We need a new heavyweight combat robot for our team: a spinning-disc machine, and just the one. We're a small team with a middling budget, so spend where it wins fights and keep the rest plain. The class limit is 100 kg for the robot itself. It has to fit our van box, so no more than 1,050 mm long or wide and 450 mm high. Arena floors are steel, and rivals throw you. It must drive and fight either way up, and survive landing flat on its wheels at 10 g.

The weapon should cover the whole front, store at least 5 kJ and be up to nine tenths of its speed within 5 seconds. Most rivals are low boxes, so it has to strike no higher than 160 mm off the floor. Spinning it up mustn't twist the robot off its line. I want at least 12 km/h on the flat. A bout is 3 minutes on one charge, and we recharge without opening the robot. Drive parts wear, so we must be able to change the ones that do between fights without stripping the weapon.

Safety is what the inspectors look at. One person has to cut all drive and weapon power by hand, without tools. A light shows when it's live, and the weapon's power must drop out if the radio goes. In the pits the robot sits on a stand with its wheels at least 15 mm off the table, the weapon locked and every tooth covered. We've got a lathe, a mill, a saw, welding gear and a bench for electronics. Local firms do casting, sheet work, laser and water cutting, grinding, printing, moulding, gear cutting, heat treatment and painting in ones and twos.

The designer's answer:

**What the brief asks of the machine**

x runs forward and z up from the wheel axle. Three load cases set most sizes.

- **Landing at 10 g.** Each wheel takes 99 kg × 9.81 × 10 / 2 = 4.9 kN. The nose, estimated at 40 kg, pulls on its supports with 3.9 kN.
- **A tooth stopped dead.** The disc's energy must not go through the gears.
- **Pushing.** The tyres slip at about 55 N m a wheel.

**Covering the front without twisting the robot**

| Choice | Alternative | Why it loses |
|---|---|---|
| Two discs side by side, turning against each other | One disc across the front | A solid 940 mm disc in 12 mm plate weighs 65 kg |
| 466 mm over the teeth | 520 mm, which the van allows | A quarter more disc mass, over 4 kg, with 1 kg to spare |
| Bevel gears on one cross shaft | Spur gears from spindle to spindle | Spindles 476 mm apart need gears 476 mm across |
| 392 mm tyres | 300 mm tyres | The body reaches 141 mm from the axle, leaving 9 mm before the nose dips |
| Two chain stages | One stage of 19.7:1 | With a 10-tooth pinion the wheel sprocket would be about 600 mm across |

The two pinions face opposite ways, so the discs counter-rotate and their starting torques cancel. The tip circles stay 10 mm apart, so the discs can lose step safely.

**Striking low, either way up**

Upright, the robot stands on its tyres and two plastic skids under the spindles. The nose drops about 13°, which puts the foremost tooth 129 to 141 mm off the floor. Upside down it rides on a hardened button above each disc, tilted 7°, with the teeth about 8 mm clear.

**Energy and spin-up**

Each disc is 12 mm wear plate, milled to 8 mm between hub and rim, with forty holes. I estimate 0.24 kg m² each. The motor's 3,920 rpm through 38/22 × 30/20 = 2.59 gives 1,510 rpm, or 158 rad/s.

- Energy: 0.5 × 0.48 × 158² = 6.0 kJ, before drag.
- Starting torque: 18.6 × 2.59 × 0.9 = 43 N m, shared by both discs.
- Time to nine tenths of speed: 2.3 × 0.48 × 158 / 43 = 4.1 s, before drag.

**Letting a stopped disc slip**

Each disc turns on a plain bush between two greased bronze washers, pressed by a 7.3 kN disc spring. Slip torque is 7,300 N × 2 faces × 0.028 m × 0.135 = 55 N m, above the 22 N m a disc needs at start. With bush drag I allow 150 N m in a hit. If all of that reached the belt, it would pull 150 / 1.5 / 0.0484 m = 2.1 kN, against a 2.4 kN grade.

The spindle runs in two taper rollers. The larger, with a 45 mm bore, sits above, nearest the blow. Printed cases keep grease on the gears and off the belt.

**Carrying the nose**

Two steel box arms, 80 × 40 × 2 mm, join gearbox and body. Each takes 3.9 kN × 0.241 m / 2 = 470 N m at the front plate, and the tube sees about 50 MPa. The arm screws pass through the front plate into the edges of an inner bulkhead and a rib, so the 5 mm plate is only clamped. The welded flange is the weak link at about 175 MPa, and would yield near 20 g.

**Driving the wheels**

Each wheel has a 750 W motor and 06B chains, 45/10 × 57/13 = 19.7:1. That gives 39 N m rated and 169 N m stalled, against 55 N m at slip. Hard pushing therefore overloads the motors: a whole bout at 50 A could heat the 1.4 kg rotor by 50² × 0.13 Ω × 180 s / 640 J/K = 91 °C, so the insulation class must be checked. Top speed is 4,000 / 19.7 × 1.23 m = 250 m/min, or 15 km/h.

The fixed 30 mm axle is held by two bulkheads. In a landing it bends to 4.9 kN × 85 mm / 2,650 mm³ = 157 MPa, or about 340 at the fillet, against 650 for 42CrMo4.

**Making one of each**

With one robot, no tooling pays beyond a mandrel for the rims. Shapes are flat, folded or round wherever they can be.

| Pieces | Material | Process and what it asks |
|---|---|---|
| Guards, bulkheads, spine, ribs, gearbox plates | 6061-T6 | Laser cut; bearing bores and pockets milled; edges tapped |
| Covers, deck, trays, wrap | 5052-H32 | Laser cut and bent |
| Rim halves | 5052-H32 | Spun over a mandrel |
| Hubs, bearing cups, carriers, caps | 6061-T6 | Turned in two chuckings |
| Large sprockets | 7075-T6 | Laser cut, teeth milled |
| Axles, shafts, spindles | 42CrMo4 | Turned; bearing seats of the rotating shafts ground |
| Wear buttons | 42CrMo4 | Turned, hardened |
| Discs | 450 HB wear steel | Laser cut, milled |
| Arms, pit stand, lock | S355 | Sawn or laser cut, welded, painted |
| Chain covers; skids | HDPE | Routed; turned |
| Chain slippers | Acetal | Turned |
| Gear cases, link well | PA12 | Printed |
| Top panel | Polycarbonate | Routed |
| Tooth covers | PVC pipe | Sawn, slit |

Motors, tyres, bearings, bevel gears, pulleys, belt, small sprockets, chains, batteries and controllers are bought.

**Power that one hand can cut**

Two 12 V, 13 Ah batteries feed a 200 A fuse and a removable link with a finger loop, reached through a funnel in the rear slope. A diode stops the spinning discs from feeding the circuit when the link is out. The switch board drops the weapon contactor when the radio signal fails. Heavy leads are 25 mm², drive leads 10 mm², and no cable crosses a moving joint. A fused socket in the rear plate takes the charger, beside a lamp that is lit while the link is in.

**Assembly and service**

The front plate, spine and weapon motor go together first, then ribs, bulkheads, arms and rear plate. Layshafts, axles, hubs, chains and wheels follow. The gearbox is built upside down on its lid, screwed to a back plate on the arms, and then takes belt, clutches and discs. Deck, batteries and covers close the body.

The cross shaft is in two halves under a split coupling, with 8 mm between their ends. An endless belt passes through that gap by way of the nose hatch, once the motor has slid 15 mm forward. The chains have connecting links.

On the pit stand, a robot some 25 mm off centre would set a tyre on a brace. Four sloping plates on the side rails therefore take the guard first. Set down up to 30 mm to one side and 15 mm too far back, the robot slides to within 2 mm of the middle before its tyres reach the braces.

**Check against the brief**

| Target | Verdict |
|---|---|
| 100 kg | To be weighed: the estimate is 99 kg, which leaves only 1 kg |
| 1,050 × 1,050 × 450 mm | Met: 905 × 942 × 392 |
| Weapon covers the front | Missed in the middle: it sweeps 942 mm against 933 over the guard, but for about 50 mm in the centre the gearbox nose stands ahead of the teeth |
| 5 kJ, within 5 s | Energy missed: drag of 35 A at speed leaves 6.0 × (1 − 35/335)² = 4.8 kJ. A 23-tooth motor pulley, not in the model yet, would give about 5.2 kJ in 4.4 s. Time to be tested: 4.1 s without drag |
| Strike below 160 mm | Missed at the flanks, where an upright robot's teeth pass at 194 mm, and higher toward the wheels. It holds within 50° of dead ahead, with 141 mm at the foremost point, and when inverted |
| No twist at spin-up | Met: equal torques oppose |
| Either way up | Met on a flat floor |
| 12 km/h | Met: 15 km/h unloaded, and 13 inverted, as the buttons' drag of 369 N × 0.6 takes 22 of 169 N m a wheel |
| 10 g landing on the wheels | Arm flanges hold at 175 of 355 MPa, axles at 340 of 650, outer wheel bearings at 4.5 of 8.3 kN. The pocketed outer bulkheads take 4.9 × 140 / 50 = 13.7 kN at the axle, still to be worked out; then to be tested |
| 3 minutes | To be tested: 135 A throughout takes 6.8 Ah, plus spin-ups, and the batteries give their 13 Ah only in a slow discharge; the maker's curve must show 135 A for 3 minutes, or they have to grow |
| Charging closed | Met |
| Worn drive parts | Belt, chains, sprockets and tyres change without removing the discs; time to be tested |
| Hand cut-off, light, radio loss | Met by the circuit; the radio cut-out is to be tested |
| Wheels 15 mm off the table, weapon locked, teeth covered | Met: 21 mm, a leg in each disc, four covers |
| Middling cost | Not costed; parts and outside work are to be priced first |

Also open before release:

- The wheels carry only about 62% of the weight, which limits grip: ask the team whether 560 N of push will do.
- A raised floor seam can catch the teeth when inverted, or the gearbox nose upright, which clears by about 7 mm. Ask the arenas for their seam heights; higher ones need taller buttons and a shallower nose.
- Both discs hit at once at full drag could overload the belt, with 4.1 kN against 2.4. The motor pulley needs a slipping hub.
- A 10 g landing on one wheel puts about 9 kN on its outer bearing, rated 8.3 kN static, and may dent it. A 6206 would carry it, in a larger hub.

To be done next. The model that follows has none of this yet, and isn't released until all three and the points above are settled:

1. The discs have no brake and coast down. The weapon contactor must put a braking resistor across the motor whenever it drops out. Still to be worked out are a contact that closes as the contactor opens, a resistor that can take the discs' 6.0 kJ in one stop, and room for both on a full deck; stopping time is to be tested, and the added mass comes out of the last 1 kg.
2. Ask the team whether the high flank teeth may stay. Lowering them takes at least 194 − 160 = 34 mm out of the height from skid to disc, so a new gearbox.
3. Ask the team whether the gap in the middle may stay. Closing it takes overlapping discs at two heights, and larger ones to go on covering the guard, for which the last 1 kg may not be enough.

design.py (build123d, millimetres) builds the pieces and their assembly, and ends with product, the parts list, where each made piece names the folder of its shop programs. Its other words: bodies: what moves as one, the first standing still; joins: how the copies of a body hold; joints: a tree, each at 0 in the pose drawn; couples: gears, screws, belts and cables; cables: drawn only; order: each copy with the way it comes from, and how far; show: about six seconds of the product at work; bends: pressed aside as the other moves; yearly: how many are made in a year; spec: the ratings, loads, sizes and flows of such a product; drives: what moves each axis. Part 1 of 4:

FILE: design.py
"""Invertible heavyweight combat robot with two counter-rotating discs, on its pit cradle, locked and with its teeth covered.

x points forward, y to the robot's left. Places are measured from the middle of the wheel axle.
"""
import math
from collections import namedtuple

from build123d import *


# ---------------------------------------------------------------- sizes
AXLE_Z = 217  # above the table, in the cradle
SIDES = (-1, 1)  # right, left
PITCH = {3: 0.5, 4: 0.7, 5: 0.8, 6: 1, 8: 1.25, 10: 1.5, 12: 1.75}  # ISO metric coarse
CLEAR = {3: 3.4, 4: 4.5, 5: 5.5, 6: 6.6, 8: 9, 10: 11}
EDGE_TAP, LONG_TAP = 13, 17  # depth of the threads in the edges of plates; the long ones take arms and nose plate
LEAD_IN = 0.5
FILLET, BEARING_CORNER = 0.8, 1  # at the shoulders of axles and spindles, and on the rings that lie against them
SHEET_T, SHEET_R = 2, 2  # all brackets and inner sheets

# Guard hoop
HALF_LENGTH, HALF_WIDTH = 213, 463
GUARD_H, GUARD_T = 114, 5
INSIDE_X, INSIDE_Y = HALF_LENGTH - GUARD_T, HALF_WIDTH - GUARD_T
CORNER_LEG, CORNER_T, CORNER_L, CORNER_HOLE = 40, 3, 90, 29  # angle with clinch nuts inside each corner
END_SCREW_Z, SIDE_SCREW_Z = (-33, 0, 33), (-17, 17)
FRAME_SCREW_Z = (-45, 0, 45)

# Body
PLATE_T = 10  # bulkheads, spine and gearbox plates
BODY_Y, BODY_Z = 290, 135  # half the width, and half the height under the covers
SLOPE, COVER_R = 38, 6
ROOF_X = INSIDE_X - (BODY_Z - GUARD_H / 2) / math.tan(math.radians(SLOPE))
INNER_Y = 230  # inner face of the inner bulkheads
CHAIN_CASE = BODY_Y - INNER_Y - 2 * PLATE_T
OUTER_MID, INNER_MID = BODY_Y - PLATE_T / 2, INNER_Y + PLATE_T / 2
ROOF_SCREW_X, LOW_SCREW, HIGH_SCREW = 75, 30, 80  # the last two are measured up the slope
LEDGE_Y, LEDGE_TAB_Y, LEDGE_LEG, LEDGE_FOOT_Z = 145, 62, 45, 26  # one ledge above and one below
LEDGE_SCREW_Y = (-124, -42, 42, 124)
LEDGE_FIXING = [(s * y, 34) for s in SIDES for y in (80, 130)]
PANEL_X, PANEL_T = 100, 4
ROOF_WINDOW = (40, 90)  # over the aerial; elsewhere the panel lies on the metal roof
PILLAR_AT, PILLAR_D = [(165, -45), (165, 45)], 14
SKIN_T, POCKET_R = 3, 10  # the outer bulkheads are pocketed from inside
FRONT_POCKET = [(6, 12), (146, 12), (146, 78), (100, 114), (6, 114)]
REAR_POCKETS = [[(-72, 12), (-6, 12), (-6, 114), (-94, 114)], [(-72, -12), (-160, -64), (-100, -114), (-6, -114), (-6, -12)]]
BULKHEAD_WINDOWS = [  # in the inner bulkheads
    [(62, -114), (100, -114), (148, -76), (148, 56), (28, 56), (28, -12), (62, -46)], [(-84, -20), (-28, -20), (-28, 56), (-84, 56)],
    [(-160, 66), (-42, 66), (-42, 114), (-100, 114)], [(-22, 66), (160, 66), (100, 114), (-22, 114)],
    [(-172, -56), (-100, -114), (-44, -114), (-44, -56)], [(158, -30), (182, -30), (182, 30), (158, 30)]]
SPINE_WINDOWS = [(-145, 8, 76, 58), (-52, 8, 86, 58), (35, 0, 64, 78)]  # middle and size
# A rib behind each arm takes its inner screws, stiffens belly and deck, and saddles the motors
RIB_REAR, RIB_TOP_X, SADDLE_PLAY = (-56, -20), -2, 0.4
RIB_BELLY_X, RIB_DECK_X = (-42, 75), (8, 163)
RIB_WINDOWS = [[(-22, -44), (36, -44), (48, -5), (48, 36), (0, 36), (-22, 4)],  # the drive motor's terminals and leads pass through the first
               [(76, -104), (88, -122), (108, -122), (160, -80), (160, -64), (76, -64)]]

# Wheels
WHEEL_Y, WHEEL_TURN = 375, 70
TYRE_R, TYRE_W, KNOB_H, KNOBS = 196, 106, 6, 48
TREAD_ROWS, TREAD_BLOCK = [(0, 0, 0), (17, 0.5, 20), (-17, 0.5, -20)], (14, 13)  # place, stagger and skew; length and width
SHOULDER_ROW, SHOULDER_BLOCK = 35, (16, 15)
BEAD_R, RIM_LIP_R, RIM_HOLE_R, RIM_T, RIM_CORNER, RIM_FLARE = 165, 176, 130, 2, 8, 4
TYRE_SQUEEZE = 1.5  # the rim halves press this far into the tyre's bore and into each bead
WEB_R, WEB_T = 152, 6
WEB_WINDOWS = [(82, 0, 62), (108, 45, 36)]  # four each: radius, angle, diameter
RIM_BOLT_R, RIM_BOLTS = 142, 8
HUB_L, HUB_D, HUB_FLANGE_D, HUB_FLANGE_T, HUB_SPIGOT, HUB_WAIST_D, HUB_BORE = 85, 66, 92, 12, 15, 56, 49
HUB_BOLT_R, HUB_BOLTS = 39.5, 6
HUB_Y = WHEEL_Y - WEB_T / 2 + HUB_SPIGOT - HUB_L / 2
WHEEL_BEARING = (30, 55, 13)  # 6006
AXLE_D, AXLE_END_D, AXLE_COLLAR_D, SPACER_D, AXLE_TAP = 30, 25, 37, 36, 27  # the thinner end lies in the inner bulkhead
INNER_WASHER, OUTER_WASHER = (10.5, 30, 2.5), (13, 37, 3)  # ISO 7093, on the ends of the axles
SLIP = 0.04  # comes off shafts and spigots that are pushed home by hand
TIGHT, CONE_TIGHT, SEAT_TIGHT, CUP_TIGHT = 0.012, 0.03, 0.025, 0.04  # interference of the bearings: m5 on ground shafts, n6 under the top cones, N7 in housings, P7 for the taper cups

# Chain drive
CHAIN_PITCH, CHAIN_ROLLER, CHAIN_H, TOOTH_T = 9.525, 6.35, 8.2, 5.3  # ISO 606 06B-1
SPROCKET_T, TOOTH_CHAMFER, PINION_L = 5, 1, 22  # the large sprockets are cut from plate; the small ones are bought with a hub
WHEEL_CHAIN, MOTOR_CHAIN = (57, 13, 66), (45, 10, 62)  # teeth of the large and the small sprocket, links
MOTOR_CHAIN_ANGLE, MOTOR_CHAIN_Y = -28, 256
WHEEL_CHAIN_Y = HUB_Y - HUB_L / 2 + HUB_SPIGOT - SPROCKET_T / 2
CHAIN_SLACK = 0.3  # comes off the centre distance of the wheel chains; a slipper takes up the slack and the wear
SLIPPER_D, SLIPPER_L, SLIPPER_TRAVEL, SLIPPER_SINK = 30, 31, 12, (17, 10)
SLIPPER_KEY_HOLE = 20  # in the chain cover: a key reaches the slipper's screw through it and a window of the wheel
NUT_CHANNEL = (13.4, 4, 2)  # width, depth, and how far it runs past each end of the slipper's slot
CHAIN_COVER_H, CHAIN_COVER_T, CHAIN_ROOM, CHAIN_BOSS_D = 40, 3, 7, 13  # the room is measured from the pitch circles
SHAFT_BEARING = (20, 47, 14)  # 6204, sealed on both sides
CUP_D, CUP_FLANGE_D, CUP_FLANGE_T, CUP_LIP_BORE, CUP_BOLT_R = 56, 78, 7, 41, 33.5
FLOATING_FLANGE_T, WAVE_WASHER = 9, (39.2, 46.6, 0.6, 2.2)  # the layshaft's inner bearing slides in its cup against a wave washer: bore, outside, sheet, fitted height
CUP_ROOM, HUB_OPENING = (CUP_FLANGE_D + 2, CUP_FLANGE_T + 4), HUB_FLANGE_D + 4  # in the chain cover
SHAFT_D, LAYSHAFT_END_D, LAY_FLANGE_D, LAY_FLANGE_T, LAY_BOLT_R = 25, 15, 52, 7, 19.5
DRIVE_MOTOR_D, DRIVE_MOTOR_L, DRIVE_SHAFT_D, DRIVE_SHAFT_L, DRIVE_BOLT_R = 108, 140, 12, 46, 40
TENSION = 6  # the drive motors slide by this to tighten their chains
KEYS = {12: (4, 4, 2.5), 15: (5, 5, 3), 15.875: (4.76, 4.76, 2.76), 20: (6, 6, 3.5), 25: (8, 7, 4), 35: (10, 8, 5)}  # DIN 6885 and 3/16 inch: width, height, depth in the shaft

# Arms and gearbox
DISC_X, DISC_Y = 454, 238
BOX_X, BOX_Y, BOX_Z = 88, 322, 63  # halves
WRAP_T, WRAP_R, BACK_T = 2.5, 8, 6
WRAP_Y, WRAP_PLAY = BOX_Y - WRAP_T, 0.6  # inner face of the wrap's legs, and their room beside lid, floor and back
BACK_Z = 66  # the back stands proud of lid and floor, so that metal stays round its countersinks
LID_FRONT, LID_REAR, LID_Y, ROOM_Z = BOX_X - WRAP_T, BACK_T - BOX_X, WRAP_Y - WRAP_PLAY, BOX_Z - PLATE_T
LID_POCKET = (128, 304)
WRAP_SCREW_Y, NOSE_SCREW_Y = (-267, -178, 178, 267), (-89, 0, 89)
BACK_SCREW_Y = [s * y for s in SIDES for y in (72, 148, 256, 300)]
BOX_SCREW_Z = BOX_Z - PLATE_T / 2
NOSE_Y, NOSE_Z, NOSE_T, NOSE_WINDOW = 115, 66, 5, (180, 70)
BOX_PILLAR_AT, BOX_PILLAR_D, BOX_PILLAR_TAP = [(x, s * 311) for s in SIDES for x in (-40, 40)], 15, 18
ARM_Y, ARM_W, ARM_H, ARM_WALL, ARM_R = 202, 40, 80, 2, 4
FLANGE_W, FLANGE_H, FLANGE_T = 86, 110, 5
ARM_BOLT_Y = INNER_MID - ARM_Y
RIB_Y = ARM_Y - ARM_BOLT_Y
ARM_X0, ARM_X1 = HALF_LENGTH + FLANGE_T, DISC_X - BOX_X - FLANGE_T
NECK_Y, NECK_GAP, NECK_HUMP_Y, NECK_RISE, NECK_RAMP, NECK_SCREW_X = 217, 0.5, 62, 7, 20, (-52, 52)
NECK_NOTCH, NECK_RELIEF = (7, 1), (4, 12)  # its corners clear the arms' screw heads and flanges, and its rear edge the spine's screw

# Weapon drive
WEAPON_MOTOR_D, WEAPON_MOTOR_L, WEAPON_SHAFT_D, WEAPON_SHAFT_L, WEAPON_BOLT_R, WEAPON_POLE = 102, 175, 15.875, 44, 35, 15
BELT_PITCH, BELT_W, BELT_TEETH, BELT_Y = 8, 30, 115, -35  # HTD 8M
BELT_TAKE_UP, BELT_EASE = 4, 15  # the motor slides back by the first to tighten the belt, and forward by the second to free it
JACK_Y, JACK_L = 17, 60  # a screw through the front plate pushes the motor back
MOTOR_PULLEY, SHAFT_PULLEY = 22, 38
PULLEY_FACE, PULLEY_FLANGE, PULLEY_HUB_L, PULLEY_HUBS = 35, 1.5, 10, (43, 45)
PULLEY_RIM_BORE, PULLEY_WEB = 80, 8  # the large pulley is webbed, and has no flanges: the belt slides onto it from the side
COUPLING_Y, COUPLING_D, COUPLING_L, COUPLING_SLIT, BELT_GAP = 42, 45, 75, 1.5, 8  # the endless belt passes between the halves of the cross shaft
COUPLING_SEAT, COUPLING_SCREWS = 7, [(u * 17, v * 19) for u in SIDES for v in SIDES]
FRONT_WINDOWS = [(BELT_Y, 0, 46, 84), (85, 0, 110, 44), (-105, 0, 70, 44)]  # between the arms: for the belt, and for weight
BACK_WINDOWS = [(-16, 0, 80, 96), (75, 0, 150, 72), (-108, 0, 84, 72)]
MODULE, PINION_TEETH, GEAR_TEETH, BEVEL_FACE, BACKLASH = 3, 20, 30, 15, 0.2
PINION_BACK, PINION_TOE, GEAR_TOE = 66, 34.5, 16  # from where the cones meet
SHAFT_TAP = 20  # depth of the threads in the ends of cross shaft and spindles
SHIM = 0.5  # DIN 988, chosen at assembly: they set the backlash of the bevel gears and the play of the taper rollers
WALL_Y = DISC_Y - PINION_BACK - SHIM - SHAFT_BEARING[2]  # inner face of the shaft walls
WALL_W, WALL_SCREW_X, WALL_DOWEL_X, DOWEL_D, DOWEL_L = 104, 40, 20, 5, 16
DOWEL_PRESS_D, DOWEL_SLIP_D = DOWEL_D - 0.02, DOWEL_D + 0.02
CASE_R, CASE_T, CASE_SEAM = 48.5, 3, 0.2  # a case shuts in each pair of gears with 0.2 l of fluid grease; its seams and the skid are bedded in silicone
CASE_SCREWS, CASE_BOSS, CASE_PILOT = [(u * 46, v * 25) for u in SIDES for v in SIDES], (10, 14), (2.6, 11)
GREASE_ANGLE = 235  # the nipple lies under the disc's innermost holes, and the drain plug below it
Taper = namedtuple("Taper", "bore od width cone cup angle lean apex rollers")  # the cones of a taper roller bearing meet at the apex
TAPER, TOP_TAPER = Taper(35, 72, 18.25, 17, 15, 13.86, 11.93, -117.4, 17), Taper(45, 75, 24, 24, 19, 11.07, 9.98, -161.4, 24)  # 30207 below; 33009 above, which takes the blow
CONE_Z, TOP_CONE_Z = 61, 64  # backs of the two cones, below and above the cross shaft
CUP_Z, TOP_CUP_Z = CONE_Z - TAPER.width, TOP_CONE_Z - TOP_TAPER.width
SPINDLE_D, SLEEVE_D, SLEEVE_L = TAPER.bore, 42, 5  # the sleeve keeps the gear's hub off the lower bearing's cage
GEAR_BACK, GEAR_SHOULDER = CONE_Z - TAPER.cone - SLEEVE_L - SHIM, SHIM - GEAR_TOE
CARRIER_D, CARRIER_FLANGE_D, CARRIER_FLANGE_T, CARRIER_BOLT_R = 92, 126, 7, 54
CARRIER_LIP, TOP_CARRIER_LIP = (63, 39), (67, 36)  # bore, and height of the carrier's inner end
CARRIER_Z = BOX_Z + CARRIER_FLANGE_T
SEAL_D, SEAL_W, SEAL_BOSS_D, SEAL_Z = 55, 8, 84, 73
SKID_D, SKID_T, SKID_ROOM, SKID_SCREW_R = 98, 14, (56, 6), 41

# Discs
DISC_TOP, DISC_T, DISC_EDGE = 104, 12, 2
DISC_R, TIP_R, GULLET_R = 218, 233, 207
TIP_ANGLE, RAKE, GULLET_END, RAMP = 5, 5, 35, 95  # the rim leaves the gullet at GULLET_END and rises over the last RAMP degrees
ROOT_R = 6
DISC_HOLES = [(69, 0, 26), (110, 22.5, 28), (127, 0, 38), (160, 22.5, 30), (186, 0, 30)]  # eight each: radius, angle, diameter
DISC_RELIEF = (85, 198, 4)  # the underside is milled out between hub and rim, for the class's weight: radii and depth
LEFT_DISC_TURN = -45
CAP_D, CAP_SHOULDER_D, CAP_TOP_D, CAP_H, CAP_CONE_H = 88, 62, 46, 27, 23
BUTTON_D, BUTTON_H, BUTTON_R = 44, 9, 40  # hardened dome on each cap: upside down the robot rides on it, with the teeth 8 off the floor
BUTTON_THREAD, BUTTON_STEM, BUTTON_RUN_OUT, BUTTON_FILLET, CAP_BORE = 12, 20, 3, 0.6, 13.5
BUTTON_PIN_R, BUTTON_PIN_D = 15, 4  # two holes for a pin spanner
# Slip clutch under the cap
PILOT_D, CLUTCH_D, WASHER_T, PRESSURE_T, SPINDLE_FLANGE_T = 40, 70, 2, 5, 8
BUSH_D, BUSH_L, BUSH_PLAY = 44, 10, 0.1
STUB_D, STUB_TOP, FINE_PITCH, TAB_W, TAB_R = 30, 127, 1.5, 8, 16
SPINDLE_FOOT, FOOT_THREAD_END, STUB_THREAD_END, SPINDLE_BORE, SPINDLE_BORE_TOP = -74, -58, 111.5, 20, 78
SHAFT_NUT_H = 11
SPRING_H = 2.9  # the disc spring is 4.25 high when free: 7.3 kN, and between its greased washers the disc slips at 55 N m
CLUTCH_Z, PRESSURE_Z = DISC_TOP - DISC_T - WASHER_T, DISC_TOP + WASHER_T
PILOT_TOP, TAB_SLOT_Z = PRESSURE_Z + 3, PRESSURE_Z - 1  # the pressure plate slides on the pilot, and can follow 2 of wear

# Electrics
BATTERY = (130, 176, 83)  # lying on its side, terminals forward
BATTERY_X, BATTERY_Y, TRAY_Z = -124.5, (INNER_Y + PLATE_T / 2) / 2, -55
TRAY_L, TRAY_FLANGE_H, TRAY_LIP_H, TRAY_RELIEF = BATTERY[0] + 1 + 2 * SHEET_T, 30, 40, 7
TRAY_SCREW_AT = [(-174, -38), (-78, -38)]
BUFFER, BUFFER_Z = (160, 40, 20), 8  # foam in the crush space between rear plate and battery
CLAMP_Y, CLAMP_W, CLAMP_T, CLAMP_PILLAR_D, PAD_T, PAD_SQUEEZE = 94.5, 20, 10, 12, 10, 3
CLAMP_PILLAR_L = BATTERY[2] + PAD_T - PAD_SQUEEZE
TERMINAL_X, TERMINAL_Y, TERMINAL_Z = BATTERY_X + BATTERY[0] / 2 + 5, 70, 12
DECK_X0, DECK_X1, DECK_Z, DECK_FLANGE_H = -42, 170, GUARD_H / 2, 22  # it ends ahead of the batteries, which lift straight out
DECK_TOP, TONGUE_W = DECK_Z + SHEET_T, 44
DECK_SIDE_SCREWS, DECK_SPINE_SCREW = [(-32, 71), (162, 71)], 112
EAR_T, LUG_L = 3, 24
LINK_X, LINK_SIZE, LINK_POLE, LINK_NOSE, LINK_SPACER = -46, (64, 46.5, 21), 11, 24, 16  # Anderson SB120
LINK_Z, LINK_LOOP_R, LINK_FLARE = DECK_TOP + LINK_SPACER + LINK_SIZE[2] / 2, 15, 60  # the loop takes two fingers
LINK_SCREWS = [LINK_X + 2, LINK_X + 22.6]  # through socket, spacers and deck into the spine
WELL_X, WELL_THROAT, WELL_MOUTH, WELL_FLOOR, WELL_T = (-81, -104, -156, -HALF_LENGTH), (48, 22), (108, 68), 60, 2  # a throat, a funnel and a mouth
WELL_NOTCH, WELL_RIM, WELL_SCREW = 94, (96, 144, 3), (56, 64)  # notch in the cover, rim and screws, measured up the slope and across
FUSE_AT, FUSE_STUD, FUSE_Z = (16, 94), 29, LINK_Z - DECK_TOP
FEED_FUSE_AT, CHARGE_FUSE_AT, BLADE_FUSE_SIZE = (100, -42), (-22, 110), (14, 28, 20)
CONTROLLER_X, CONTROLLER_Y, CONTROLLER_POLE, CONTROLLER_END, CONTROLLER_Z = 58, 157, 15, 35, 23
PLUS_AT, MINUS_AT = (CONTROLLER_X - CONTROLLER_POLE, -LINK_POLE), (CONTROLLER_X + CONTROLLER_POLE, -81)
CONTACTOR_AT, CONTACTOR_STUD, CONTACTOR_Z, COIL_PLUG = (100, 79), 33, 18, (15, -23, 44)
DIODE_AT, DIODE_STUD, DIODE_Z, DIODE_TOP = (146, 15), 23, 28, 32
SENSOR_AT, SENSOR_SIZE, SENSOR_BORE = (130, 140), (30, 16, 32), 14
PLUS_LUGS = {"link": (180, FUSE_Z), "contactor": (0, CONTACTOR_Z)}  # direction, height
MINUS_LUGS = {"battery": (180, 14), "right": (270, CONTROLLER_Z), "diode": (0, DIODE_Z), "left": (90, 33)}
POST_H, MIDI_STUD = 42, 30
BOARD_AT, BOARD_TURN, BOARD_SIZE, BOARD_T, BOARD_HOLE, BOARD_HOLE_D, STANDOFF_H = (130, -150), -90, (80, 50), 1.6, (35, 20), 3.2, 8
BOARD_PLUGS = {"supply": (-32, 6), "lamp": (-32, -6), "coil": (22, 18), "radio": (0, -19), "sensor": (20, -19)}
RECEIVER_AT, RECEIVER_SIZE, AERIAL_AT, AERIAL_H = (-17, -105), (46, 30, 15), (-19, -8), 72
LAMP_AT, LAMP_D, LAMP_L = (-18, 24), 12, 24
CHARGE_AT, CHARGE_D, CHARGE_L = (18, 24), 16, 16  # GX16 socket
GROMMET_HOLE, GROMMET_BORE, GROMMET_D, GROMMET_LIP = 20, 15, 25, 2
DRIVE_GROMMET_Y, WEAPON_GROMMET_Y, LAMP_GROMMET, CHARGE_GROMMET = 210, 187.5, (118, -97), (-22, 57)
WEAPON_LUG = (10, 10)  # of the weapon motor: above its axis, and behind its tail
CLIP_D, CLIP_W, CLIP_T, CLIP_HOLE, CLIP_REACH, CLIP_END, CLIP_SPACER = 10, 10, 1.2, 4.4, 13, 18, 8
CLIP_AT = (FUSE_AT[0], -132)  # on the battery's long minus lead; its screw lies toward the rear
EARS = {  # screw holes of the bought units, from their middles
    "fuse": [(-20, 0), (20, 0)], "blade fuse": [(0, -20), (0, 20)], "plus post": [(-20, 30), (20, -30)], "minus post": [(-15.5, 15.5), (15.5, -15.5)],
    "contactor": [(-39, 0), (39, 0)], "diode": [(-12, -40), (12, 40)], "sensor": [(-22, 0), (22, 0)], "controller": [(-34, 0), (34, 0)]}
UNITS = ([("fuse", FUSE_AT), ("blade fuse", FEED_FUSE_AT), ("blade fuse", CHARGE_FUSE_AT), ("plus post", PLUS_AT), ("minus post", MINUS_AT),
          ("contactor", CONTACTOR_AT), ("diode", DIODE_AT), ("sensor", SENSOR_AT)] + [("controller", (CONTROLLER_X, s * CONTROLLER_Y)) for s in SIDES])
UNIT_SCREWS = [(x + u, y + v) for kind, (x, y) in UNITS for u, v in EARS[kind]]
CLIP_SCREW = (CLIP_AT[0] - CLIP_REACH, CLIP_AT[1])
DECK_SCREWS = [(DECK_SPINE_SCREW, 0)] + [(x, s * RIB_Y) for s in SIDES for x in RIB_DECK_X]
BOARD_HOLES = [(u * BOARD_HOLE[0], v * BOARD_HOLE[1]) for u in SIDES for v in SIDES]

# Nuts for thin walls, and washers
WASHERS = {5: (5.3, 10, 1), 6: (6.4, 12, 1.6), 8: (8.4, 16, 1.6)}  # ISO 7089
CLINCH_HOLE, RIVET_NUT_HOLE = {4: 5.4, 5: 6.4, 6: 8.7}, 7
RIVET_NUT_D = 5  # thread
RIVET_NUT_BODY = 6.9  # body diameter
RIVET_NUT_HEAD = 10  # head diameter
RIVET_NUT_HT = 1  # head thickness
RIVET_NUT_L = 13  # whole length before setting
RIVET_NUT_TL = 5.5  # threaded length, at the far end
RIVET_NUT_NECK = 5.6  # bore of the thin-walled neck

# Grease nipples
GREASE_NIPPLE_D = 6  # thread, major diameter
GREASE_NIPPLE_DEEP = 5.5  # length of the thread
GREASE_NIPPLE_AF = 7  # hexagon, across flats
GREASE_NIPPLE_BODY = 3  # height of the hexagon
GREASE_NIPPLE_HEAD = 6.5  # diameter of the head's bead, which the coupler grips

# Pit equipment
TUBE, TUBE_WALL, RAIL_WALL, TUBE_BORE_R = 15, 1.5, 2, 0.5
RAIL_Y, RAIL_X, RAIL_TOP, RAIL_SPAN, RAIL_TILT = 500, 318, 165, 586, 4  # the rail round the wheels rises toward the nose
BRACE_RUN, BRACE_ANGLE = 103, 30
FOOT_Y, SHORT_POST_X = 262, 195
BELLY_TIE_X = -20  # a cross tie under the flat of the belly carries a robot that is set down askew
GUIDE_AT = [(-1, -170), (-1, 170), (1, 0)]  # two ramps at the rear and one in front are the belly's end stops, with 2 of play: end and y
GUIDE_L, GUIDE_LOW, GUIDE_T = 65, 8, 4
SIDE_GUIDE_X = [u * 120 - RAIL_SPAN / 2 for u in SIDES]  # along the side rails, clear of the guard's screws
SIDE_GUIDE_PLAY, SIDE_GUIDE_Z = 2, (10, 30, 90)  # beside the guard; foot, knee and tip of the ramp above the rail
GUSSET, GUSSET_TOE = 25, 3  # under the front rail, outside each post
BEARER_TOP = AXLE_Z - BODY_Z - SHEET_T
REST_W, REST_L, REST_T = 10, 36, 10  # rubber on the front rail, under the arms' lower cover
LOCK_TUBE, LOCK_X, LOCK_Y, LOCK_LEG = 12, 91, 323, 32  # one leg stands in a hole of each disc, so it fits however the clutches have slipped
PIPE_D, PIPE_WALL, PIPE_L, PIPE_R, PIPE_SHIFTS = 43, 1.6, 120, 232, (-20, 0)  # along the rim of the right and the left disc
PIPE_SLIT, PIPE_FLARE = (10, 11), (14, 10)  # the slit's width behind its mouth and at its end; width and length of the mouth
PIPE_EYE_D, PIPE_EYE_Y = 18, 33  # the slit ends in a hole, and over the gullet the pipe stays closed

UP, DOWN, AHEAD, BACK, LEFT, RIGHT = (0, 0, 1), (0, 0, -1), (1, 0, 0), (-1, 0, 0), (0, 1, 0), (0, -1, 0)
BASE = (Align.CENTER, Align.CENTER, Align.MIN)


# ---------------------------------------------------------------- worked-out sizes
def polar(r, degrees):
    return r * math.cos(math.radians(degrees)), r * math.sin(math.radians(degrees))


def ring(r, count, first=0):
    return [polar(r, first + 360 * k / count) for k in range(count)]


def chain_radius(teeth):
    return CHAIN_PITCH / 2 / math.sin(math.pi / teeth)


def pulley_radius(teeth):
    return teeth * BELT_PITCH / (2 * math.pi)


def centres(r1, r2, n1, n2, links, pitch):
    """The distance at which a chain or belt of so many pitches lies taut, and the angle of its runs."""
    c = links * pitch / 2
    for _ in range(40):
        a = math.asin((r1 - r2) / c)
        c = (links - n1 * (0.5 + a / math.pi) - n2 * (0.5 - a / math.pi)) * pitch / (2 * math.cos(a))
    return c, math.degrees(a)


def loop(r1, r2, n1, n2, links, pitch, seat, slack=0):
    """A place for each pitch of a chain or belt, clockwise, with a seat of wheel 1 at that angle; and the angle of a seat of wheel 2."""
    c = centres(r1, r2, n1, n2, links, pitch)[0] - slack
    a = math.degrees(math.asin((r1 - r2) / c))
    wrap = n2 * (0.5 - a / 180)
    run = (links - wrap - n1 * (0.5 + a / 180)) / 2
    first, stride = (90 - a - seat) * n1 / 360 % 1, c * math.cos(math.radians(a)) / run

    def place(s):
        s %= links
        if s < run:
            return Rot(0, 0, -a) * Pos(s * stride, r1)
        if s < run + wrap:
            return Pos(c, 0) * Rot(0, 0, -a - (s - run) * 360 / n2) * Pos(0, r2)
        if s < 2 * run + wrap:
            return Pos(c, 0) * Rot(0, 0, 180 + a) * Pos((s - run - wrap) * stride, r2)
        return Rot(0, 0, 180 + a - (s - 2 * run - wrap) * 360 / n1) * Pos(0, r1)

    return [place(first + k) for k in range(links)], 90 - a - (first - run) % 1 * 360 / n2


def chain_data(large, small, links):
    return chain_radius(large), chain_radius(small), large, small, links, CHAIN_PITCH


def upmost(angle, teeth):
    """The same mesh, turned by whole teeth until the key points most nearly up."""
    return angle + round((90 - angle) * teeth / 360) * 360 / teeth


BELT_DATA = (pulley_radius(SHAFT_PULLEY), pulley_radius(MOTOR_PULLEY), SHAFT_PULLEY, MOTOR_PULLEY, BELT_TEETH, BELT_PITCH)
LAYSHAFT_X = CHAIN_SLACK - centres(*chain_data(*WHEEL_CHAIN))[0]
MOTOR_REACH = polar(centres(*chain_data(*MOTOR_CHAIN))[0], MOTOR_CHAIN_ANGLE)
DRIVE_X, DRIVE_Z = LAYSHAFT_X + MOTOR_REACH[0], MOTOR_REACH[1]
WEAPON_X = DISC_X - centres(*BELT_DATA)[0]
WHEEL_PINS, seat = loop(*chain_data(*WHEEL_CHAIN), WHEEL_TURN - 180, CHAIN_SLACK)
LAYSHAFT_TURN = upmost(seat + 180, WHEEL_CHAIN[1])
MOTOR_PINS, seat = loop(*chain_data(*MOTOR_CHAIN), LAYSHAFT_TURN - MOTOR_CHAIN_ANGLE)
DRIVE_TURN = upmost(seat + MOTOR_CHAIN_ANGLE, MOTOR_CHAIN[1])
BELT_TOOTH_PLACES, seat = loop(*BELT_DATA, 180)
WEAPON_TURN = upmost(seat + 180, MOTOR_PULLEY)
PULLEY_Y = BELT_Y + PULLEY_FACE / 2 + PULLEY_FLANGE + PULLEY_HUB_L  # end of both pulleys' hubs
PINION_HUB_Z, SET_SCREW_Z = PINION_L - TOOTH_T / 2, 13  # from the middle of a sprocket's teeth
WHEEL_R, PINION_R = chain_data(*WHEEL_CHAIN)[:2]
SLIPPER_ANGLE = 90 + math.degrees(math.asin((PINION_R - WHEEL_R) / LAYSHAFT_X))  # square to a run of the chain
SLIPPER_ENDS = [(LAYSHAFT_X / 2 + u, v) for pushed in (0, SLIPPER_TRAVEL)
                for u, v in [polar((WHEEL_R + PINION_R + CHAIN_H + SLIPPER_D) / 2 - pushed, SLIPPER_ANGLE)]]  # on the outer bulkhead, from the new chain inward
CHAIN_COVER_SCREWS = [polar(round(WHEEL_R + CHAIN_ROOM + CHAIN_BOSS_D / 2), angle) for angle in (-90, 0, 90)]
LAY_BOLTS, LAY_FLANGE_Y = ring(LAY_BOLT_R, 6), MOTOR_CHAIN_Y + SPROCKET_T / 2
SLIPPER_MID = tuple((a + b) / 2 for a, b in zip(*SLIPPER_ENDS))
WEAPON_SLOT_X, WEAPON_SLOT = WEAPON_X + (BELT_EASE - BELT_TAKE_UP) / 2, BELT_EASE + BELT_TAKE_UP
GROMMETS = ([(CONTROLLER_X + u * CONTROLLER_POLE, s * DRIVE_GROMMET_Y) for s in SIDES for u in SIDES]
            + [(WEAPON_X + u * WEAPON_POLE, WEAPON_GROMMET_Y) for u in SIDES] + [LAMP_GROMMET, CHARGE_GROMMET])
BOARD = Location((*BOARD_AT, DECK_TOP + STANDOFF_H), (0, 0, BOARD_TURN))
BOARD_SCREWS = [tuple((BOARD * Pos(*hole)).position)[:2] for hole in BOARD_HOLES]
GREASE_HOLES = [(x, s * (DISC_Y + y)) for x, y in [polar(DISC_HOLES[0][0], GREASE_ANGLE)] for s in SIDES]
CUP_BOLTS, CARRIER_BOLTS, SKID_SCREWS = ring(CUP_BOLT_R, 4, 45), ring(CARRIER_BOLT_R, 6), ring(SKID_SCREW_R, 3, 60)
CORNER_SCREWS = [((CORNER_HOLE, CORNER_T, z), LEFT) for z in SIDE_SCREW_Z] + [((CORNER_T, CORNER_HOLE, z), AHEAD) for z in END_SCREW_Z]
DRIVE_BOLTS, WEAPON_BOLTS = ring(DRIVE_BOLT_R, 4, 45), ring(WEAPON_BOLT_R, 4, 45)
ARM_BOLTS = [(u * ARM_BOLT_Y, z) for u in SIDES for z in FRAME_SCREW_Z]
BACK_SCREWS = [(y, up * BOX_SCREW_Z) for y in BACK_SCREW_Y for up in SIDES]
NECK_SCREWS = [(x, s * ARM_Y) for x in NECK_SCREW_X for s in SIDES]
RAILS = Pos(RAIL_X, 0, RAIL_TOP - TUBE / 2) * Rot(0, -RAIL_TILT, 0)
POST_TOPS = [(RAILS * Pos(x, 0, -TUBE / 2)).position for x in (0, -RAIL_SPAN)]


def slope_screw(way, up, along):
    """A screw in the front (way 1) or rear slope of the top (up 1) or bottom cover: x, z and its direction."""
    (dx, dz), (nx, nz) = polar(along, SLOPE), polar(1, 90 - SLOPE)
    return way * (INSIDE_X - dx), up * (GUARD_H / 2 + dz), (way * nx, 0, up * nz)


def roof_screws(up, outer):
    return [(x, up * BODY_Z, (0, 0, up)) for x in ((-ROOF_SCREW_X, 0, ROOF_SCREW_X) if outer else (-ROOF_SCREW_X, ROOF_SCREW_X))]


def slope_screws(up, outer):
    return [slope_screw(way, up, along) for way in SIDES for along in ((LOW_SCREW, HIGH_SCREW) if outer else (LOW_SCREW,))]


def on_bulkheads(screws, up):
    return [((x, s * y, z), way) for s in SIDES for y, outer in ((OUTER_MID, True), (INNER_MID, False)) for x, z, way in screws(up, outer)]


def belly_screws(up):
    return [(x, up * BODY_Z, (0, 0, up)) for x in RIB_BELLY_X] + [slope_screw(1, up, LOW_SCREW)]


def on_ribs(up):
    return [((x, s * RIB_Y, z), way) for s in SIDES for x, z, way in belly_screws(up)]


LEDGE_SCREWS = [((x, y, z), way) for x, z, way in [slope_screw(1, 1, LOW_SCREW)] for y in LEDGE_SCREW_Y]
WELL_SCREWS = [((x, s * WELL_SCREW[1], z), way) for x, z, way in [slope_screw(-1, 1, WELL_SCREW[0])] for s in SIDES]
LEDGE_NUTS = LEDGE_SCREWS + [((INSIDE_X, y, z), AHEAD) for y, z in LEDGE_FIXING]


# ---------------------------------------------------------------- features
def facing(point, way):
    return Plane(point, z_dir=way).location


def tapped(places, d, depth):
    """Blind tapped holes, drilled three pitches deeper than their thread."""
    with Locations(*places):
        Hole(d / 2, depth)
        Hole((d - PITCH[d]) / 2, depth + 3 * PITCH[d])


def through(points, d):
    with Locations(*points):
        Hole(d / 2)


def countersunk(points, z, d):
    """For ISO 10642 heads, flush with the face at z."""
    with Locations(*[(x, y, z) for x, y in points]):
        CounterSinkHole(CLEAR[d] / 2, 1.12 * d, counter_sink_angle=90)


def step(d, z0, z1, mode=Mode.ADD):
    with Locations((0, 0, min(z0, z1))):
        Cylinder(d / 2, abs(z1 - z0), align=BASE, mode=mode)


def rims(part, *where):
    """The circular edges at these (diameter, z)."""
    return [e for e in part.edges().filter_by(GeomType.CIRCLE) for d, z in where if abs(2 * e.radius - d) < 0.01 and (e.arc_center - Vector(0, 0, z)).length < 0.01]


def lead_in(part, *diameters, size=LEAD_IN):
    """Chamfers both mouths of a plate's bores."""
    chamfer([e for e in part.edges().filter_by(GeomType.CIRCLE) if e.is_closed and round(2 * e.radius, 2) in diameters], size)


def keyseat(d, z, length):
    """A closed keyway on the +x side of a shaft along z."""
    width, _, depth = KEYS[d]
    with BuildSketch(Plane((d / 2 - depth, 0, z), x_dir=UP, z_dir=AHEAD), mode=Mode.PRIVATE) as seat:
        SlotOverall(length, width)
    extrude(seat.sketch, amount=2 * depth, dir=AHEAD, mode=Mode.SUBTRACT)


def key_top(d):
    return d / 2 + KEYS[d][1] - KEYS[d][2]


def keyed_bore(d, screw=None, screw_z=0):
    """The bore and keyway of a bought hub, with a set screw's hole a quarter turn from the key."""
    Hole(d / 2)
    Box(key_top(d) + 0.3, KEYS[d][0], 200, align=(Align.MIN, Align.CENTER, Align.CENTER), mode=Mode.SUBTRACT)
    if screw:
        with Locations(facing((0, 0, screw_z), LEFT)):
            Cylinder(screw / 2, 40, align=BASE, mode=Mode.SUBTRACT)


def rounded(points, r):
    with BuildSketch(mode=Mode.PRIVATE) as shape:
        Polygon(*points, align=None)
        fillet(shape.vertices(), r)
    return shape.sketch


def wrapped(circles):
    """The outline of a band that runs anticlockwise round circles, each given as x, y and radius."""
    pairs = list(zip(circles, circles[1:] + circles[:1]))
    leaves = [math.degrees(math.atan2(v - y, u - x) - math.acos((r - s) / math.hypot(u - x, v - y))) for (x, y, r), (u, v, s) in pairs]
    with BuildSketch(mode=Mode.PRIVATE) as shape:
        with BuildLine():
            for ((x, y, r), (u, v, s)), start, end in zip(pairs, leaves[-1:] + leaves, leaves):
                CenterArc((x, y), r, start, (end - start) % 360)
                Line(Vector(x, y) + polar(r, end), Vector(u, v) + polar(s, end))
        make_face()
    return shape.sketch


def windows(rows, r, mode=Mode.SUBTRACT):
    """Each row is a middle, a width and a height."""
    for u, v, w, h in rows:
        with Locations((u, v)):
            RectangleRounded(w, h, r, mode=mode)


def bent(points, t, r):
    """The section of a bent sheet: the points run along one face, and the metal lies to their left."""
    ways = [(Vector(b) - Vector(a)).normalized() for a, b in zip(points, points[1:])]
    lefts = [Vector(-w.Y, w.X) for w in ways]
    far = [Vector(p) + (a + b) * (t / (1 + a.dot(b))) for p, a, b in zip(points, lefts[:1] + lefts, lefts + lefts[-1:])]
    with BuildSketch(mode=Mode.PRIVATE) as shape:
        Polygon(*points, *far[::-1], align=None)
        for p, q, a, b in zip(points[1:], far[1:], ways, ways[1:]):
            inner, outer = (q, p) if a.cross(b).Z > 0 else (p, q)
            fillet(shape.vertices().sort_by_distance(outer)[0], r + t)
            fillet(shape.vertices().sort_by_distance(inner)[0], r)
    return shape.sketch


def pierce(screws, d, t):
    """Holes through a sheet of thickness t that lies on the given points."""
    with Locations(*[facing(point, way) for point, way in screws]):
        Cylinder(d / 2, 2 * t + 2, mode=Mode.SUBTRACT)


def tube(length, start=0, end=0, size=TUBE, wall=TUBE_WALL):
    """Square tube along x, its length taken on the centre line, with mitres about z."""
    with BuildPart() as part:
        with BuildSketch(Plane.YZ.offset(-2 * size)):
            RectangleRounded(size, size, TUBE_BORE_R + wall)
            RectangleRounded(size - 2 * wall, size - 2 * wall, TUBE_BORE_R, mode=Mode.SUBTRACT)
        extrude(amount=length + 4 * size)
        split(bisect_by=Plane((0, 0, 0), z_dir=polar(1, -start)), keep=Keep.TOP)
        split(bisect_by=Plane((length, 0, 0), z_dir=polar(1, -end)), keep=Keep.BOTTOM)
    return part.part


def spacer(d, bore, length):
    with BuildPart() as part:
        step(d, 0, length)
        Hole(bore / 2)
        chamfer(rims(part, (d, 0), (d, length)), LEAD_IN)
    return part.part


def pillar(d, length, screw, depth):
    with BuildPart() as part:
        step(d, -length / 2, length / 2)
        chamfer(part.edges().filter_by(GeomType.CIRCLE), LEAD_IN)
        tapped([facing((0, 0, up * length / 2), (0, 0, up)) for up in SIDES], screw, depth)
    return part.part


# ---------------------------------------------------------------- frame and guards
def end_plate_holes():
    return [(s * (INSIDE_Y - CORNER_HOLE), z) for s in SIDES for z in END_SCREW_Z] + [(y, z) for y in (-INNER_MID, 0, INNER_MID) for z in FRAME_SCREW_Z]


def make_front_plate():
    with BuildPart() as plate:
        with BuildSketch():
            RectangleRounded(2 * HALF_WIDTH, GUARD_H, 1)
            windows(FRONT_WINDOWS, 6)
        extrude(amount=GUARD_T)
        through(end_plate_holes() + [(s * RIB_Y, z) for s in SIDES for z in FRAME_SCREW_Z] + [(JACK_Y, 0)], CLEAR[6])
        through([(y, up * z) for y, z in LEDGE_FIXING for up in SIDES], CLEAR[5])
    return plate.part


def make_rear_plate():
    with BuildPart() as plate:
        with BuildSketch():
            RectangleRounded(2 * HALF_WIDTH, GUARD_H, 1)
        extrude(amount=GUARD_T)
        through(end_plate_holes() + [(s * OUTER_MID, z) for s in SIDES for z in FRAME_SCREW_Z], CLEAR[6])
        through([LAMP_AT], LAMP_D + 0.3)
        through([CHARGE_AT], CHARGE_D + 0.3)
    return plate.part


def make_side_plate():
    with BuildPart() as plate:
        with BuildSketch():
            RectangleRounded(2 * INSIDE_X, GUARD_H, 1)
        extrude(amount=GUARD_T)
        through([(u * (INSIDE_X - CORNER_HOLE), z) for u in SIDES for z in SIDE_SCREW_Z], CLEAR[6])
    return plate.part


def make_corner_angle():
    """Its heel is the z axis; the leg along x takes the side plate."""
    with BuildPart() as angle:
        with BuildSketch():
            Rectangle(CORNER_LEG, CORNER_T, align=Align.MIN)
            Rectangle(CORNER_T, CORNER_LEG, align=Align.MIN)
        extrude(amount=CORNER_L / 2, both=True)
        pierce(CORNER_SCREWS, CLINCH_HOLE[6], CORNER_T)
    return angle.part


def bulkhead_outline(axle):
    with BuildSketch(mode=Mode.PRIVATE) as outline:
        half = [(INSIDE_X, -GUARD_H / 2), (INSIDE_X, GUARD_H / 2), (ROOF_X, BODY_Z), (-ROOF_X, BODY_Z)]
        Polygon(*half, *[(-x, -z) for x, z in half], align=None)
        fillet(outline.vertices(), COVER_R + 2)
        with Locations((LAYSHAFT_X, 0)):
            Circle(CUP_D / 2, mode=Mode.SUBTRACT)
        Circle(axle / 2, mode=Mode.SUBTRACT)
    return outline.sketch


def edge_threads(screws, d, depth):
    """In a plate that stands along the robot; each screw is x, z and its direction."""
    tapped([facing((x, z, PLATE_T / 2), (way[0], way[2], 0)) for x, z, way in screws], d, depth)


def frame_screws(way):
    return [(way * INSIDE_X, z, (way, 0, 0)) for z in FRAME_SCREW_Z]


def bulkhead_threads(outer):
    through([(LAYSHAFT_X + u, v) for u, v in CUP_BOLTS], 5)
    edge_threads([screw for up in SIDES for screw in roof_screws(up, outer) + slope_screws(up, outer)], 5, EDGE_TAP)
    edge_threads(frame_screws(-1), 6, EDGE_TAP)


def make_outer_bulkhead():
    with BuildPart() as plate:
        extrude(bulkhead_outline(AXLE_D), amount=PLATE_T, dir=UP)
        with BuildSketch(Plane.XY.offset(SKIN_T)):
            add(rounded(FRONT_POCKET, POCKET_R))
            mirror(about=Plane.XZ)
            for pocket in REAR_POCKETS:
                add(rounded(pocket, POCKET_R))
        extrude(amount=PLATE_T, dir=UP, mode=Mode.SUBTRACT)
        for width, z, spare in ((CLEAR[8], 0, 0), (NUT_CHANNEL[0], PLATE_T - NUT_CHANNEL[1], 2 * NUT_CHANNEL[2])):  # the slipper's slot, and the channel that keeps its nut from turning
            with BuildSketch(Plane.XY.offset(z)):
                with Locations(SLIPPER_MID):
                    SlotCenterToCenter(SLIPPER_TRAVEL + spare, width, rotation=SLIPPER_ANGLE)
            extrude(amount=PLATE_T, dir=UP, mode=Mode.SUBTRACT)
        lead_in(plate, CUP_D)
        lead_in(plate, AXLE_D, size=BEARING_CORNER)
        through(PILLAR_AT, CLEAR[6])
        through(CHAIN_COVER_SCREWS, 5)
        bulkhead_threads(True)
    return plate.part


def make_inner_bulkhead():
    with BuildPart() as plate:
        with BuildSketch():
            add(bulkhead_outline(AXLE_END_D))
            for window in BULKHEAD_WINDOWS:
                add(rounded(window, POCKET_R), mode=Mode.SUBTRACT)
            with Locations((DRIVE_X, DRIVE_Z)):
                SlotCenterToCenter(TENSION, 2 * DRIVE_SHAFT_D, rotation=MOTOR_CHAIN_ANGLE, mode=Mode.SUBTRACT)
                with Locations(*DRIVE_BOLTS):
                    SlotCenterToCenter(TENSION, CLEAR[6], rotation=MOTOR_CHAIN_ANGLE, mode=Mode.SUBTRACT)
        extrude(amount=PLATE_T)
        lead_in(plate, CUP_D, AXLE_END_D)
        through(PILLAR_AT, 6)
        through(TRAY_SCREW_AT + DECK_SIDE_SCREWS, 5)
        bulkhead_threads(False)
        edge_threads(frame_screws(1), 6, LONG_TAP)
    return plate.part


def make_motor_rib():
    """The right one's second saddle holds no motor, and only lightens it."""
    with BuildPart() as rib:
        with BuildSketch():
            add(rounded([(INSIDE_X, -GUARD_H / 2), (INSIDE_X, DECK_Z), (RIB_TOP_X, DECK_Z), RIB_REAR, (RIB_REAR[0], -BODY_Z), (ROOF_X, -BODY_Z)], COVER_R + 2))
            for window in RIB_WINDOWS:
                add(rounded(window, POCKET_R), mode=Mode.SUBTRACT)
            with Locations((DRIVE_X, DRIVE_Z)):
                SlotCenterToCenter(TENSION, DRIVE_MOTOR_D + SADDLE_PLAY, rotation=MOTOR_CHAIN_ANGLE, mode=Mode.SUBTRACT)
            with Locations((WEAPON_SLOT_X, 0)):
                SlotCenterToCenter(WEAPON_SLOT, WEAPON_MOTOR_D + SADDLE_PLAY, mode=Mode.SUBTRACT)
        extrude(amount=PLATE_T)
        edge_threads(belly_screws(-1) + [(x, DECK_Z, UP) for x in RIB_DECK_X], 5, EDGE_TAP - 1)
        edge_threads(frame_screws(1), 6, LONG_TAP)
    return rib.part


def make_spine():
    with BuildPart() as plate:
        with BuildSketch():
            RectangleRounded(2 * INSIDE_X, GUARD_H, 2)
            windows(SPINE_WINDOWS, POCKET_R)
            with Locations((WEAPON_SLOT_X, 0)):
                SlotCenterToCenter(WEAPON_SLOT, 22, mode=Mode.SUBTRACT)
                with Locations(*WEAPON_BOLTS):
                    SlotCenterToCenter(WEAPON_SLOT, CLEAR[8], mode=Mode.SUBTRACT)
        extrude(amount=PLATE_T)
        through(TRAY_SCREW_AT, CLEAR[5])
        edge_threads(frame_screws(-1) + frame_screws(1), 6, EDGE_TAP)
        edge_threads([(x, DECK_Z, UP) for x in (*LINK_SCREWS, DECK_SPINE_SCREW)], 5, EDGE_TAP)
    return plate.part


def make_bulkhead_pillar():
    return spacer(PILLAR_D, CLEAR[6], CHAIN_CASE)


def body_cover():
    """What the top and the bottom cover share; both are drawn as on top."""
    x, z, _ = slope_screw(1, 1, 1)
    with BuildPart() as cover:
        with BuildSketch(Plane.XZ):
            add(bent([(-x, z), (-ROOF_X, BODY_Z), (ROOF_X, BODY_Z), (x, z)], SHEET_T, COVER_R))
        extrude(amount=BODY_Y, both=True)
        pierce(on_bulkheads(roof_screws, 1) + on_bulkheads(slope_screws, 1) + LEDGE_SCREWS, CLEAR[5], SHEET_T)
    return cover.part


def make_bottom_cover():
    with BuildPart() as cover:
        add(body_cover())
        pierce(on_ribs(1), CLEAR[5], SHEET_T)
    return cover.part


def make_top_cover():
    with BuildPart() as cover:
        add(body_cover())
        pierce(WELL_SCREWS, CLEAR[4], SHEET_T)
        with BuildSketch(Plane.XY.offset(BODY_Z)):
            with Locations(Vector(RECEIVER_AT) + AERIAL_AT):
                RectangleRounded(*ROOF_WINDOW, POCKET_R)
        extrude(amount=SHEET_T, mode=Mode.SUBTRACT)
        x, z, way = slope_screw(-1, 1, 0)
        with BuildSketch(Plane((x, 0, z), x_dir=LEFT, z_dir=way)):  # notch through which the link is pulled
            RectangleRounded(WELL_MOUTH[0], 2 * WELL_NOTCH, POCKET_R)
        extrude(amount=SHEET_T + 1, both=True, mode=Mode.SUBTRACT)
    return cover.part


def make_top_panel():
    with BuildPart() as panel:
        with BuildSketch():
            RectangleRounded(2 * PANEL_X, 2 * BODY_Y + 6, 4)
        extrude(amount=PANEL_T)
        through([point[:2] for point, _ in on_bulkheads(roof_screws, 1)], 6)
    return panel.part


def make_cover_ledge():
    x, z, way = slope_screw(1, 1, LEDGE_LEG)
    with BuildPart() as ledge:
        with BuildSketch(Plane.XZ):
            add(bent([(INSIDE_X, LEDGE_FOOT_Z), (INSIDE_X, GUARD_H / 2), (x, z)], SHEET_T, SHEET_R))
        extrude(amount=LEDGE_Y, both=True)
        x, z, way = slope_screw(1, 1, 8)
        with Locations(Plane((x, 0, z), x_dir=LEFT, z_dir=(way[2], 0, -way[0]))):  # clears spine and belt
            Box(2 * LEDGE_TAB_Y, 80, 50, align=BASE, mode=Mode.SUBTRACT)
        pierce(LEDGE_NUTS, CLINCH_HOLE[5], SHEET_T)
    return ledge.part


# ---------------------------------------------------------------- wheels and their drive
def make_tyre():
    crown, side, bead, bore = TYRE_R - KNOB_H, TYRE_W / 2, TYRE_W / 2 - RIM_T + TYRE_SQUEEZE, BEAD_R - TYRE_SQUEEZE
    flare = RIM_FLARE + TYRE_SQUEEZE
    with BuildPart() as tyre:
        with BuildSketch(Plane.XZ):
            with BuildLine():
                Line((bore, 0), (bore, bead - flare))
                RadiusArc((bore, bead - flare), (bore + flare, bead), flare)
                Polyline((bore + flare, bead), (RIM_LIP_R + 0.5, bead), (RIM_LIP_R + 2, side), (crown - 9, side))
                RadiusArc((crown - 9, side), (crown, side - 9), 9)
                Line((crown, side - 9), (crown, 0))
                mirror(about=Plane.XZ)
            make_face()
        revolve(axis=Axis.Z)
        with Locations(*[Rot(0, 0, 360 * (k + stagger) / KNOBS) * Pos(TYRE_R - 0.15, 0, z) * Rot(skew, 0, 0) for z, stagger, skew in TREAD_ROWS for k in range(KNOBS)]):
            Box(KNOB_H + 1, *TREAD_BLOCK, align=(Align.MAX, Align.CENTER, Align.CENTER))
        with Locations(*[Rot(0, 0, 360 * k / KNOBS) * Pos(TYRE_R - 1, 0, s * SHOULDER_ROW) for s in SIDES for k in range(KNOBS)]):
            Box(KNOB_H, *SHOULDER_BLOCK, align=(Align.MAX, Align.CENTER, Align.CENTER))
    return tyre.part


def make_rim_half():
    depth = (TYRE_W - WEB_T) / 2
    with BuildPart() as rim:
        with BuildSketch(Plane.XZ) as section:
            Polygon((RIM_HOLE_R, 0), (BEAD_R, 0), (BEAD_R, depth - RIM_T), (RIM_LIP_R, depth - RIM_T), (RIM_LIP_R, depth), (BEAD_R - RIM_T, depth), (BEAD_R - RIM_T, RIM_T), (RIM_HOLE_R, RIM_T), align=None)
            for corner, r in (((BEAD_R, 0), RIM_CORNER + RIM_T), ((BEAD_R - RIM_T, RIM_T), RIM_CORNER), ((BEAD_R, depth - RIM_T), RIM_FLARE), ((BEAD_R - RIM_T, depth), RIM_FLARE + RIM_T)):
                fillet(section.vertices().sort_by_distance(corner)[0], r)
        revolve(axis=Axis.Z)
        through(ring(RIM_BOLT_R, RIM_BOLTS, 22.5), CLEAR[6])
    return rim.part


def make_wheel_web():
    with BuildPart() as web:
        step(2 * WEB_R, 0, WEB_T)
        Hole(HUB_D / 2)
        lead_in(web, HUB_D)
        for r, first, d in WEB_WINDOWS:
            through(ring(r, 4, first), d)
        through(ring(RIM_BOLT_R, RIM_BOLTS, 22.5) + ring(HUB_BOLT_R, HUB_BOLTS), CLEAR[6])
    return web.part

def make_wheel_hub():
    end, shoulder = HUB_L / 2, HUB_L / 2 - HUB_SPIGOT
    with BuildPart() as hub:
        step(HUB_WAIST_D, -shoulder, shoulder)
        for s in SIDES:
            step(HUB_D - SLIP, s * shoulder, s * end)
            step(HUB_FLANGE_D, s * shoulder, s * (shoulder - HUB_FLANGE_T))
            step(WHEEL_BEARING[1] - SEAT_TIGHT, s * end, s * (end - WHEEL_BEARING[2]), Mode.SUBTRACT)
        Hole(HUB_BORE / 2)
        chamfer(rims(hub, *[(d, s * z) for s in SIDES for d, z in ((HUB_D - SLIP, end), (WHEEL_BEARING[1] - SEAT_TIGHT, end), (HUB_FLANGE_D, shoulder))]), LEAD_IN)
        through(ring(HUB_BOLT_R, HUB_BOLTS), 6)
    return hub.part


def make_axle():
    """z is measured from the middle of the robot; both ends fall short, so that the washers clamp."""
    start, shoulder, end, collar = INNER_Y + 0.5, INNER_Y + PLATE_T + 1, HUB_Y + HUB_L / 2 - 0.5, HUB_Y - HUB_L / 2
    journal, tail = AXLE_D - SLIP / 2, AXLE_END_D - SLIP / 2
    with BuildPart() as axle:
        step(tail, start, shoulder)
        step(journal, shoulder, end)
        step(AXLE_COLLAR_D, BODY_Y, collar)
        fillet(rims(axle, (journal, BODY_Y), (journal, collar)), FILLET)
        chamfer(rims(axle, (tail, start), (journal, shoulder), (journal, end)), 1)
        chamfer(rims(axle, (AXLE_COLLAR_D, BODY_Y), (AXLE_COLLAR_D, collar)), LEAD_IN)
        tapped([facing((0, 0, start), DOWN)], 10, AXLE_TAP)
        tapped([facing((0, 0, end), UP)], 12, AXLE_TAP)
    return axle.part


def make_axle_spacer():
    return spacer(SPACER_D, AXLE_D + 0.2, CHAIN_CASE)


def make_wheel_spacer():
    return spacer(SPACER_D, AXLE_D + 0.2, HUB_L - 2 * WHEEL_BEARING[2])


def bearing_cup(seat, depth, flange):
    top = PLATE_T + flange
    with BuildPart() as cup:
        step(CUP_D - SLIP, 0, PLATE_T)
        step(CUP_FLANGE_D, PLATE_T, top)
        step(seat, 0, depth, Mode.SUBTRACT)
        Hole(CUP_LIP_BORE / 2)
        chamfer(rims(cup, (CUP_D - SLIP, 0), (seat, 0), (CUP_FLANGE_D, top)), LEAD_IN)
        through(CUP_BOLTS, CLEAR[5])
    return cup.part


def make_bearing_cup():
    return bearing_cup(SHAFT_BEARING[1] - SEAT_TIGHT, SHAFT_BEARING[2], CUP_FLANGE_T)


def make_floating_cup():
    return bearing_cup(SHAFT_BEARING[1] + SLIP / 2, SHAFT_BEARING[2] + WAVE_WASHER[3], FLOATING_FLANGE_T)


LAY_KEY = (LAYSHAFT_END_D, WHEEL_CHAIN_Y - 8.5, 18)  # shaft diameter, middle, length
DRIVE_KEY = (DRIVE_SHAFT_D, MOTOR_CHAIN_Y + 8 - INNER_Y, 16)
WEAPON_KEY = (WEAPON_SHAFT_D, 26, 28)
PULLEY_KEY = (SHAFT_D, PULLEY_Y - 24, 40)
COUPLING_KEYS = [(SHAFT_D, COUPLING_Y + s * 20.5, 28) for s in SIDES]
PINION_KEYS = [(SHAFT_BEARING[0], s * (DISC_Y - 50), 25) for s in SIDES]
GEAR_KEY = (SPINDLE_D, -(GEAR_BACK + GEAR_TOE) / 2, 22)
LAY_START, LAY_SHOULDER = INNER_Y + PLATE_T - SHAFT_BEARING[2], WHEEL_CHAIN_Y - PINION_HUB_Z


def make_layshaft():
    """z is measured from the middle of the robot."""
    journal, inner, outer, end = SHAFT_BEARING[0] + TIGHT, INNER_Y + PLATE_T, BODY_Y - PLATE_T, LAY_SHOULDER + PINION_L
    spigot, seat = SHAFT_D - SLIP / 2, LAYSHAFT_END_D - SLIP / 2
    with BuildPart() as shaft:
        step(journal, LAY_START, LAY_SHOULDER)
        step(spigot, inner, outer)
        step(LAY_FLANGE_D, LAY_FLANGE_Y, LAY_FLANGE_Y + LAY_FLANGE_T)
        step(seat, LAY_SHOULDER, end)
        chamfer(rims(shaft, (journal, LAY_START), (journal, LAY_SHOULDER), (spigot, inner), (spigot, outer), (seat, end),
                     (LAY_FLANGE_D, LAY_FLANGE_Y), (LAY_FLANGE_D, LAY_FLANGE_Y + LAY_FLANGE_T)), LEAD_IN)
        with Locations(*[(x, y, LAY_FLANGE_Y) for x, y in LAY_BOLTS]):
            Hole(6 / 2)
        keyseat(*LAY_KEY)
    return shaft.part


def sprocket(teeth, t):
    """ISO 606 sprocket, its teeth centred on z = 0, with a gap toward +x."""
    r, seat, flank = chain_radius(teeth), 0.505 * CHAIN_ROLLER, 0.12 * CHAIN_ROLLER * (teeth + 2)
    half, tips = math.radians(70 - 45 / teeth), r + 2
    end = (r - seat * math.cos(half), seat * math.sin(half))
    fx, fy = r - (seat + flank) * math.cos(half), (seat + flank) * math.sin(half)
    far, beyond = math.hypot(fx, fy), tips + 0.3
    tip = polar(beyond, math.degrees(math.atan2(fy, fx) - math.acos((far ** 2 + beyond ** 2 - flank ** 2) / (2 * far * beyond))))
    with BuildSketch() as gap:
        with BuildLine():
            ThreePointArc(end, (r - seat, 0), (end[0], -end[1]))
            Polyline((end[0], -end[1]), (tip[0], -tip[1] - 0.2), (tip[0] + 2, 0), (tip[0], tip[1] + 0.2), end)
        make_face()
    with BuildPart() as part:
        Cylinder(tips, t)
        chamfer(part.edges().filter_by(GeomType.CIRCLE), TOOTH_CHAMFER)
        with BuildSketch():
            with PolarLocations(0, teeth):
                add(gap.sketch)
        extrude(amount=t, both=True, mode=Mode.SUBTRACT)
    return part.part


def plate_sprocket(teeth, bore, bolts, windows_at, window_d):
    with BuildPart() as part:
        add(sprocket(teeth, SPROCKET_T))
        Hole(bore / 2)
        through(bolts, CLEAR[6])
        through(windows_at, window_d)
    return part.part


def hub_sprocket(teeth, bore, hub, screw):
    with BuildPart() as part:
        add(sprocket(teeth, TOOTH_T))
        step(hub, 0, PINION_HUB_Z)
        keyed_bore(bore, screw, SET_SCREW_Z)
    return part.part


def make_wheel_sprocket():
    return plate_sprocket(WHEEL_CHAIN[0], HUB_D, ring(HUB_BOLT_R, HUB_BOLTS), ring(62, 12), 26)


def make_layshaft_sprocket():
    return plate_sprocket(MOTOR_CHAIN[0], SHAFT_D, LAY_BOLTS, ring(43, 6, 30), 28)


def make_layshaft_pinion():
    return hub_sprocket(WHEEL_CHAIN[1], LAYSHAFT_END_D, 28, 5)


def make_motor_sprocket():
    return hub_sprocket(MOTOR_CHAIN[1], DRIVE_SHAFT_D, 20, 4)
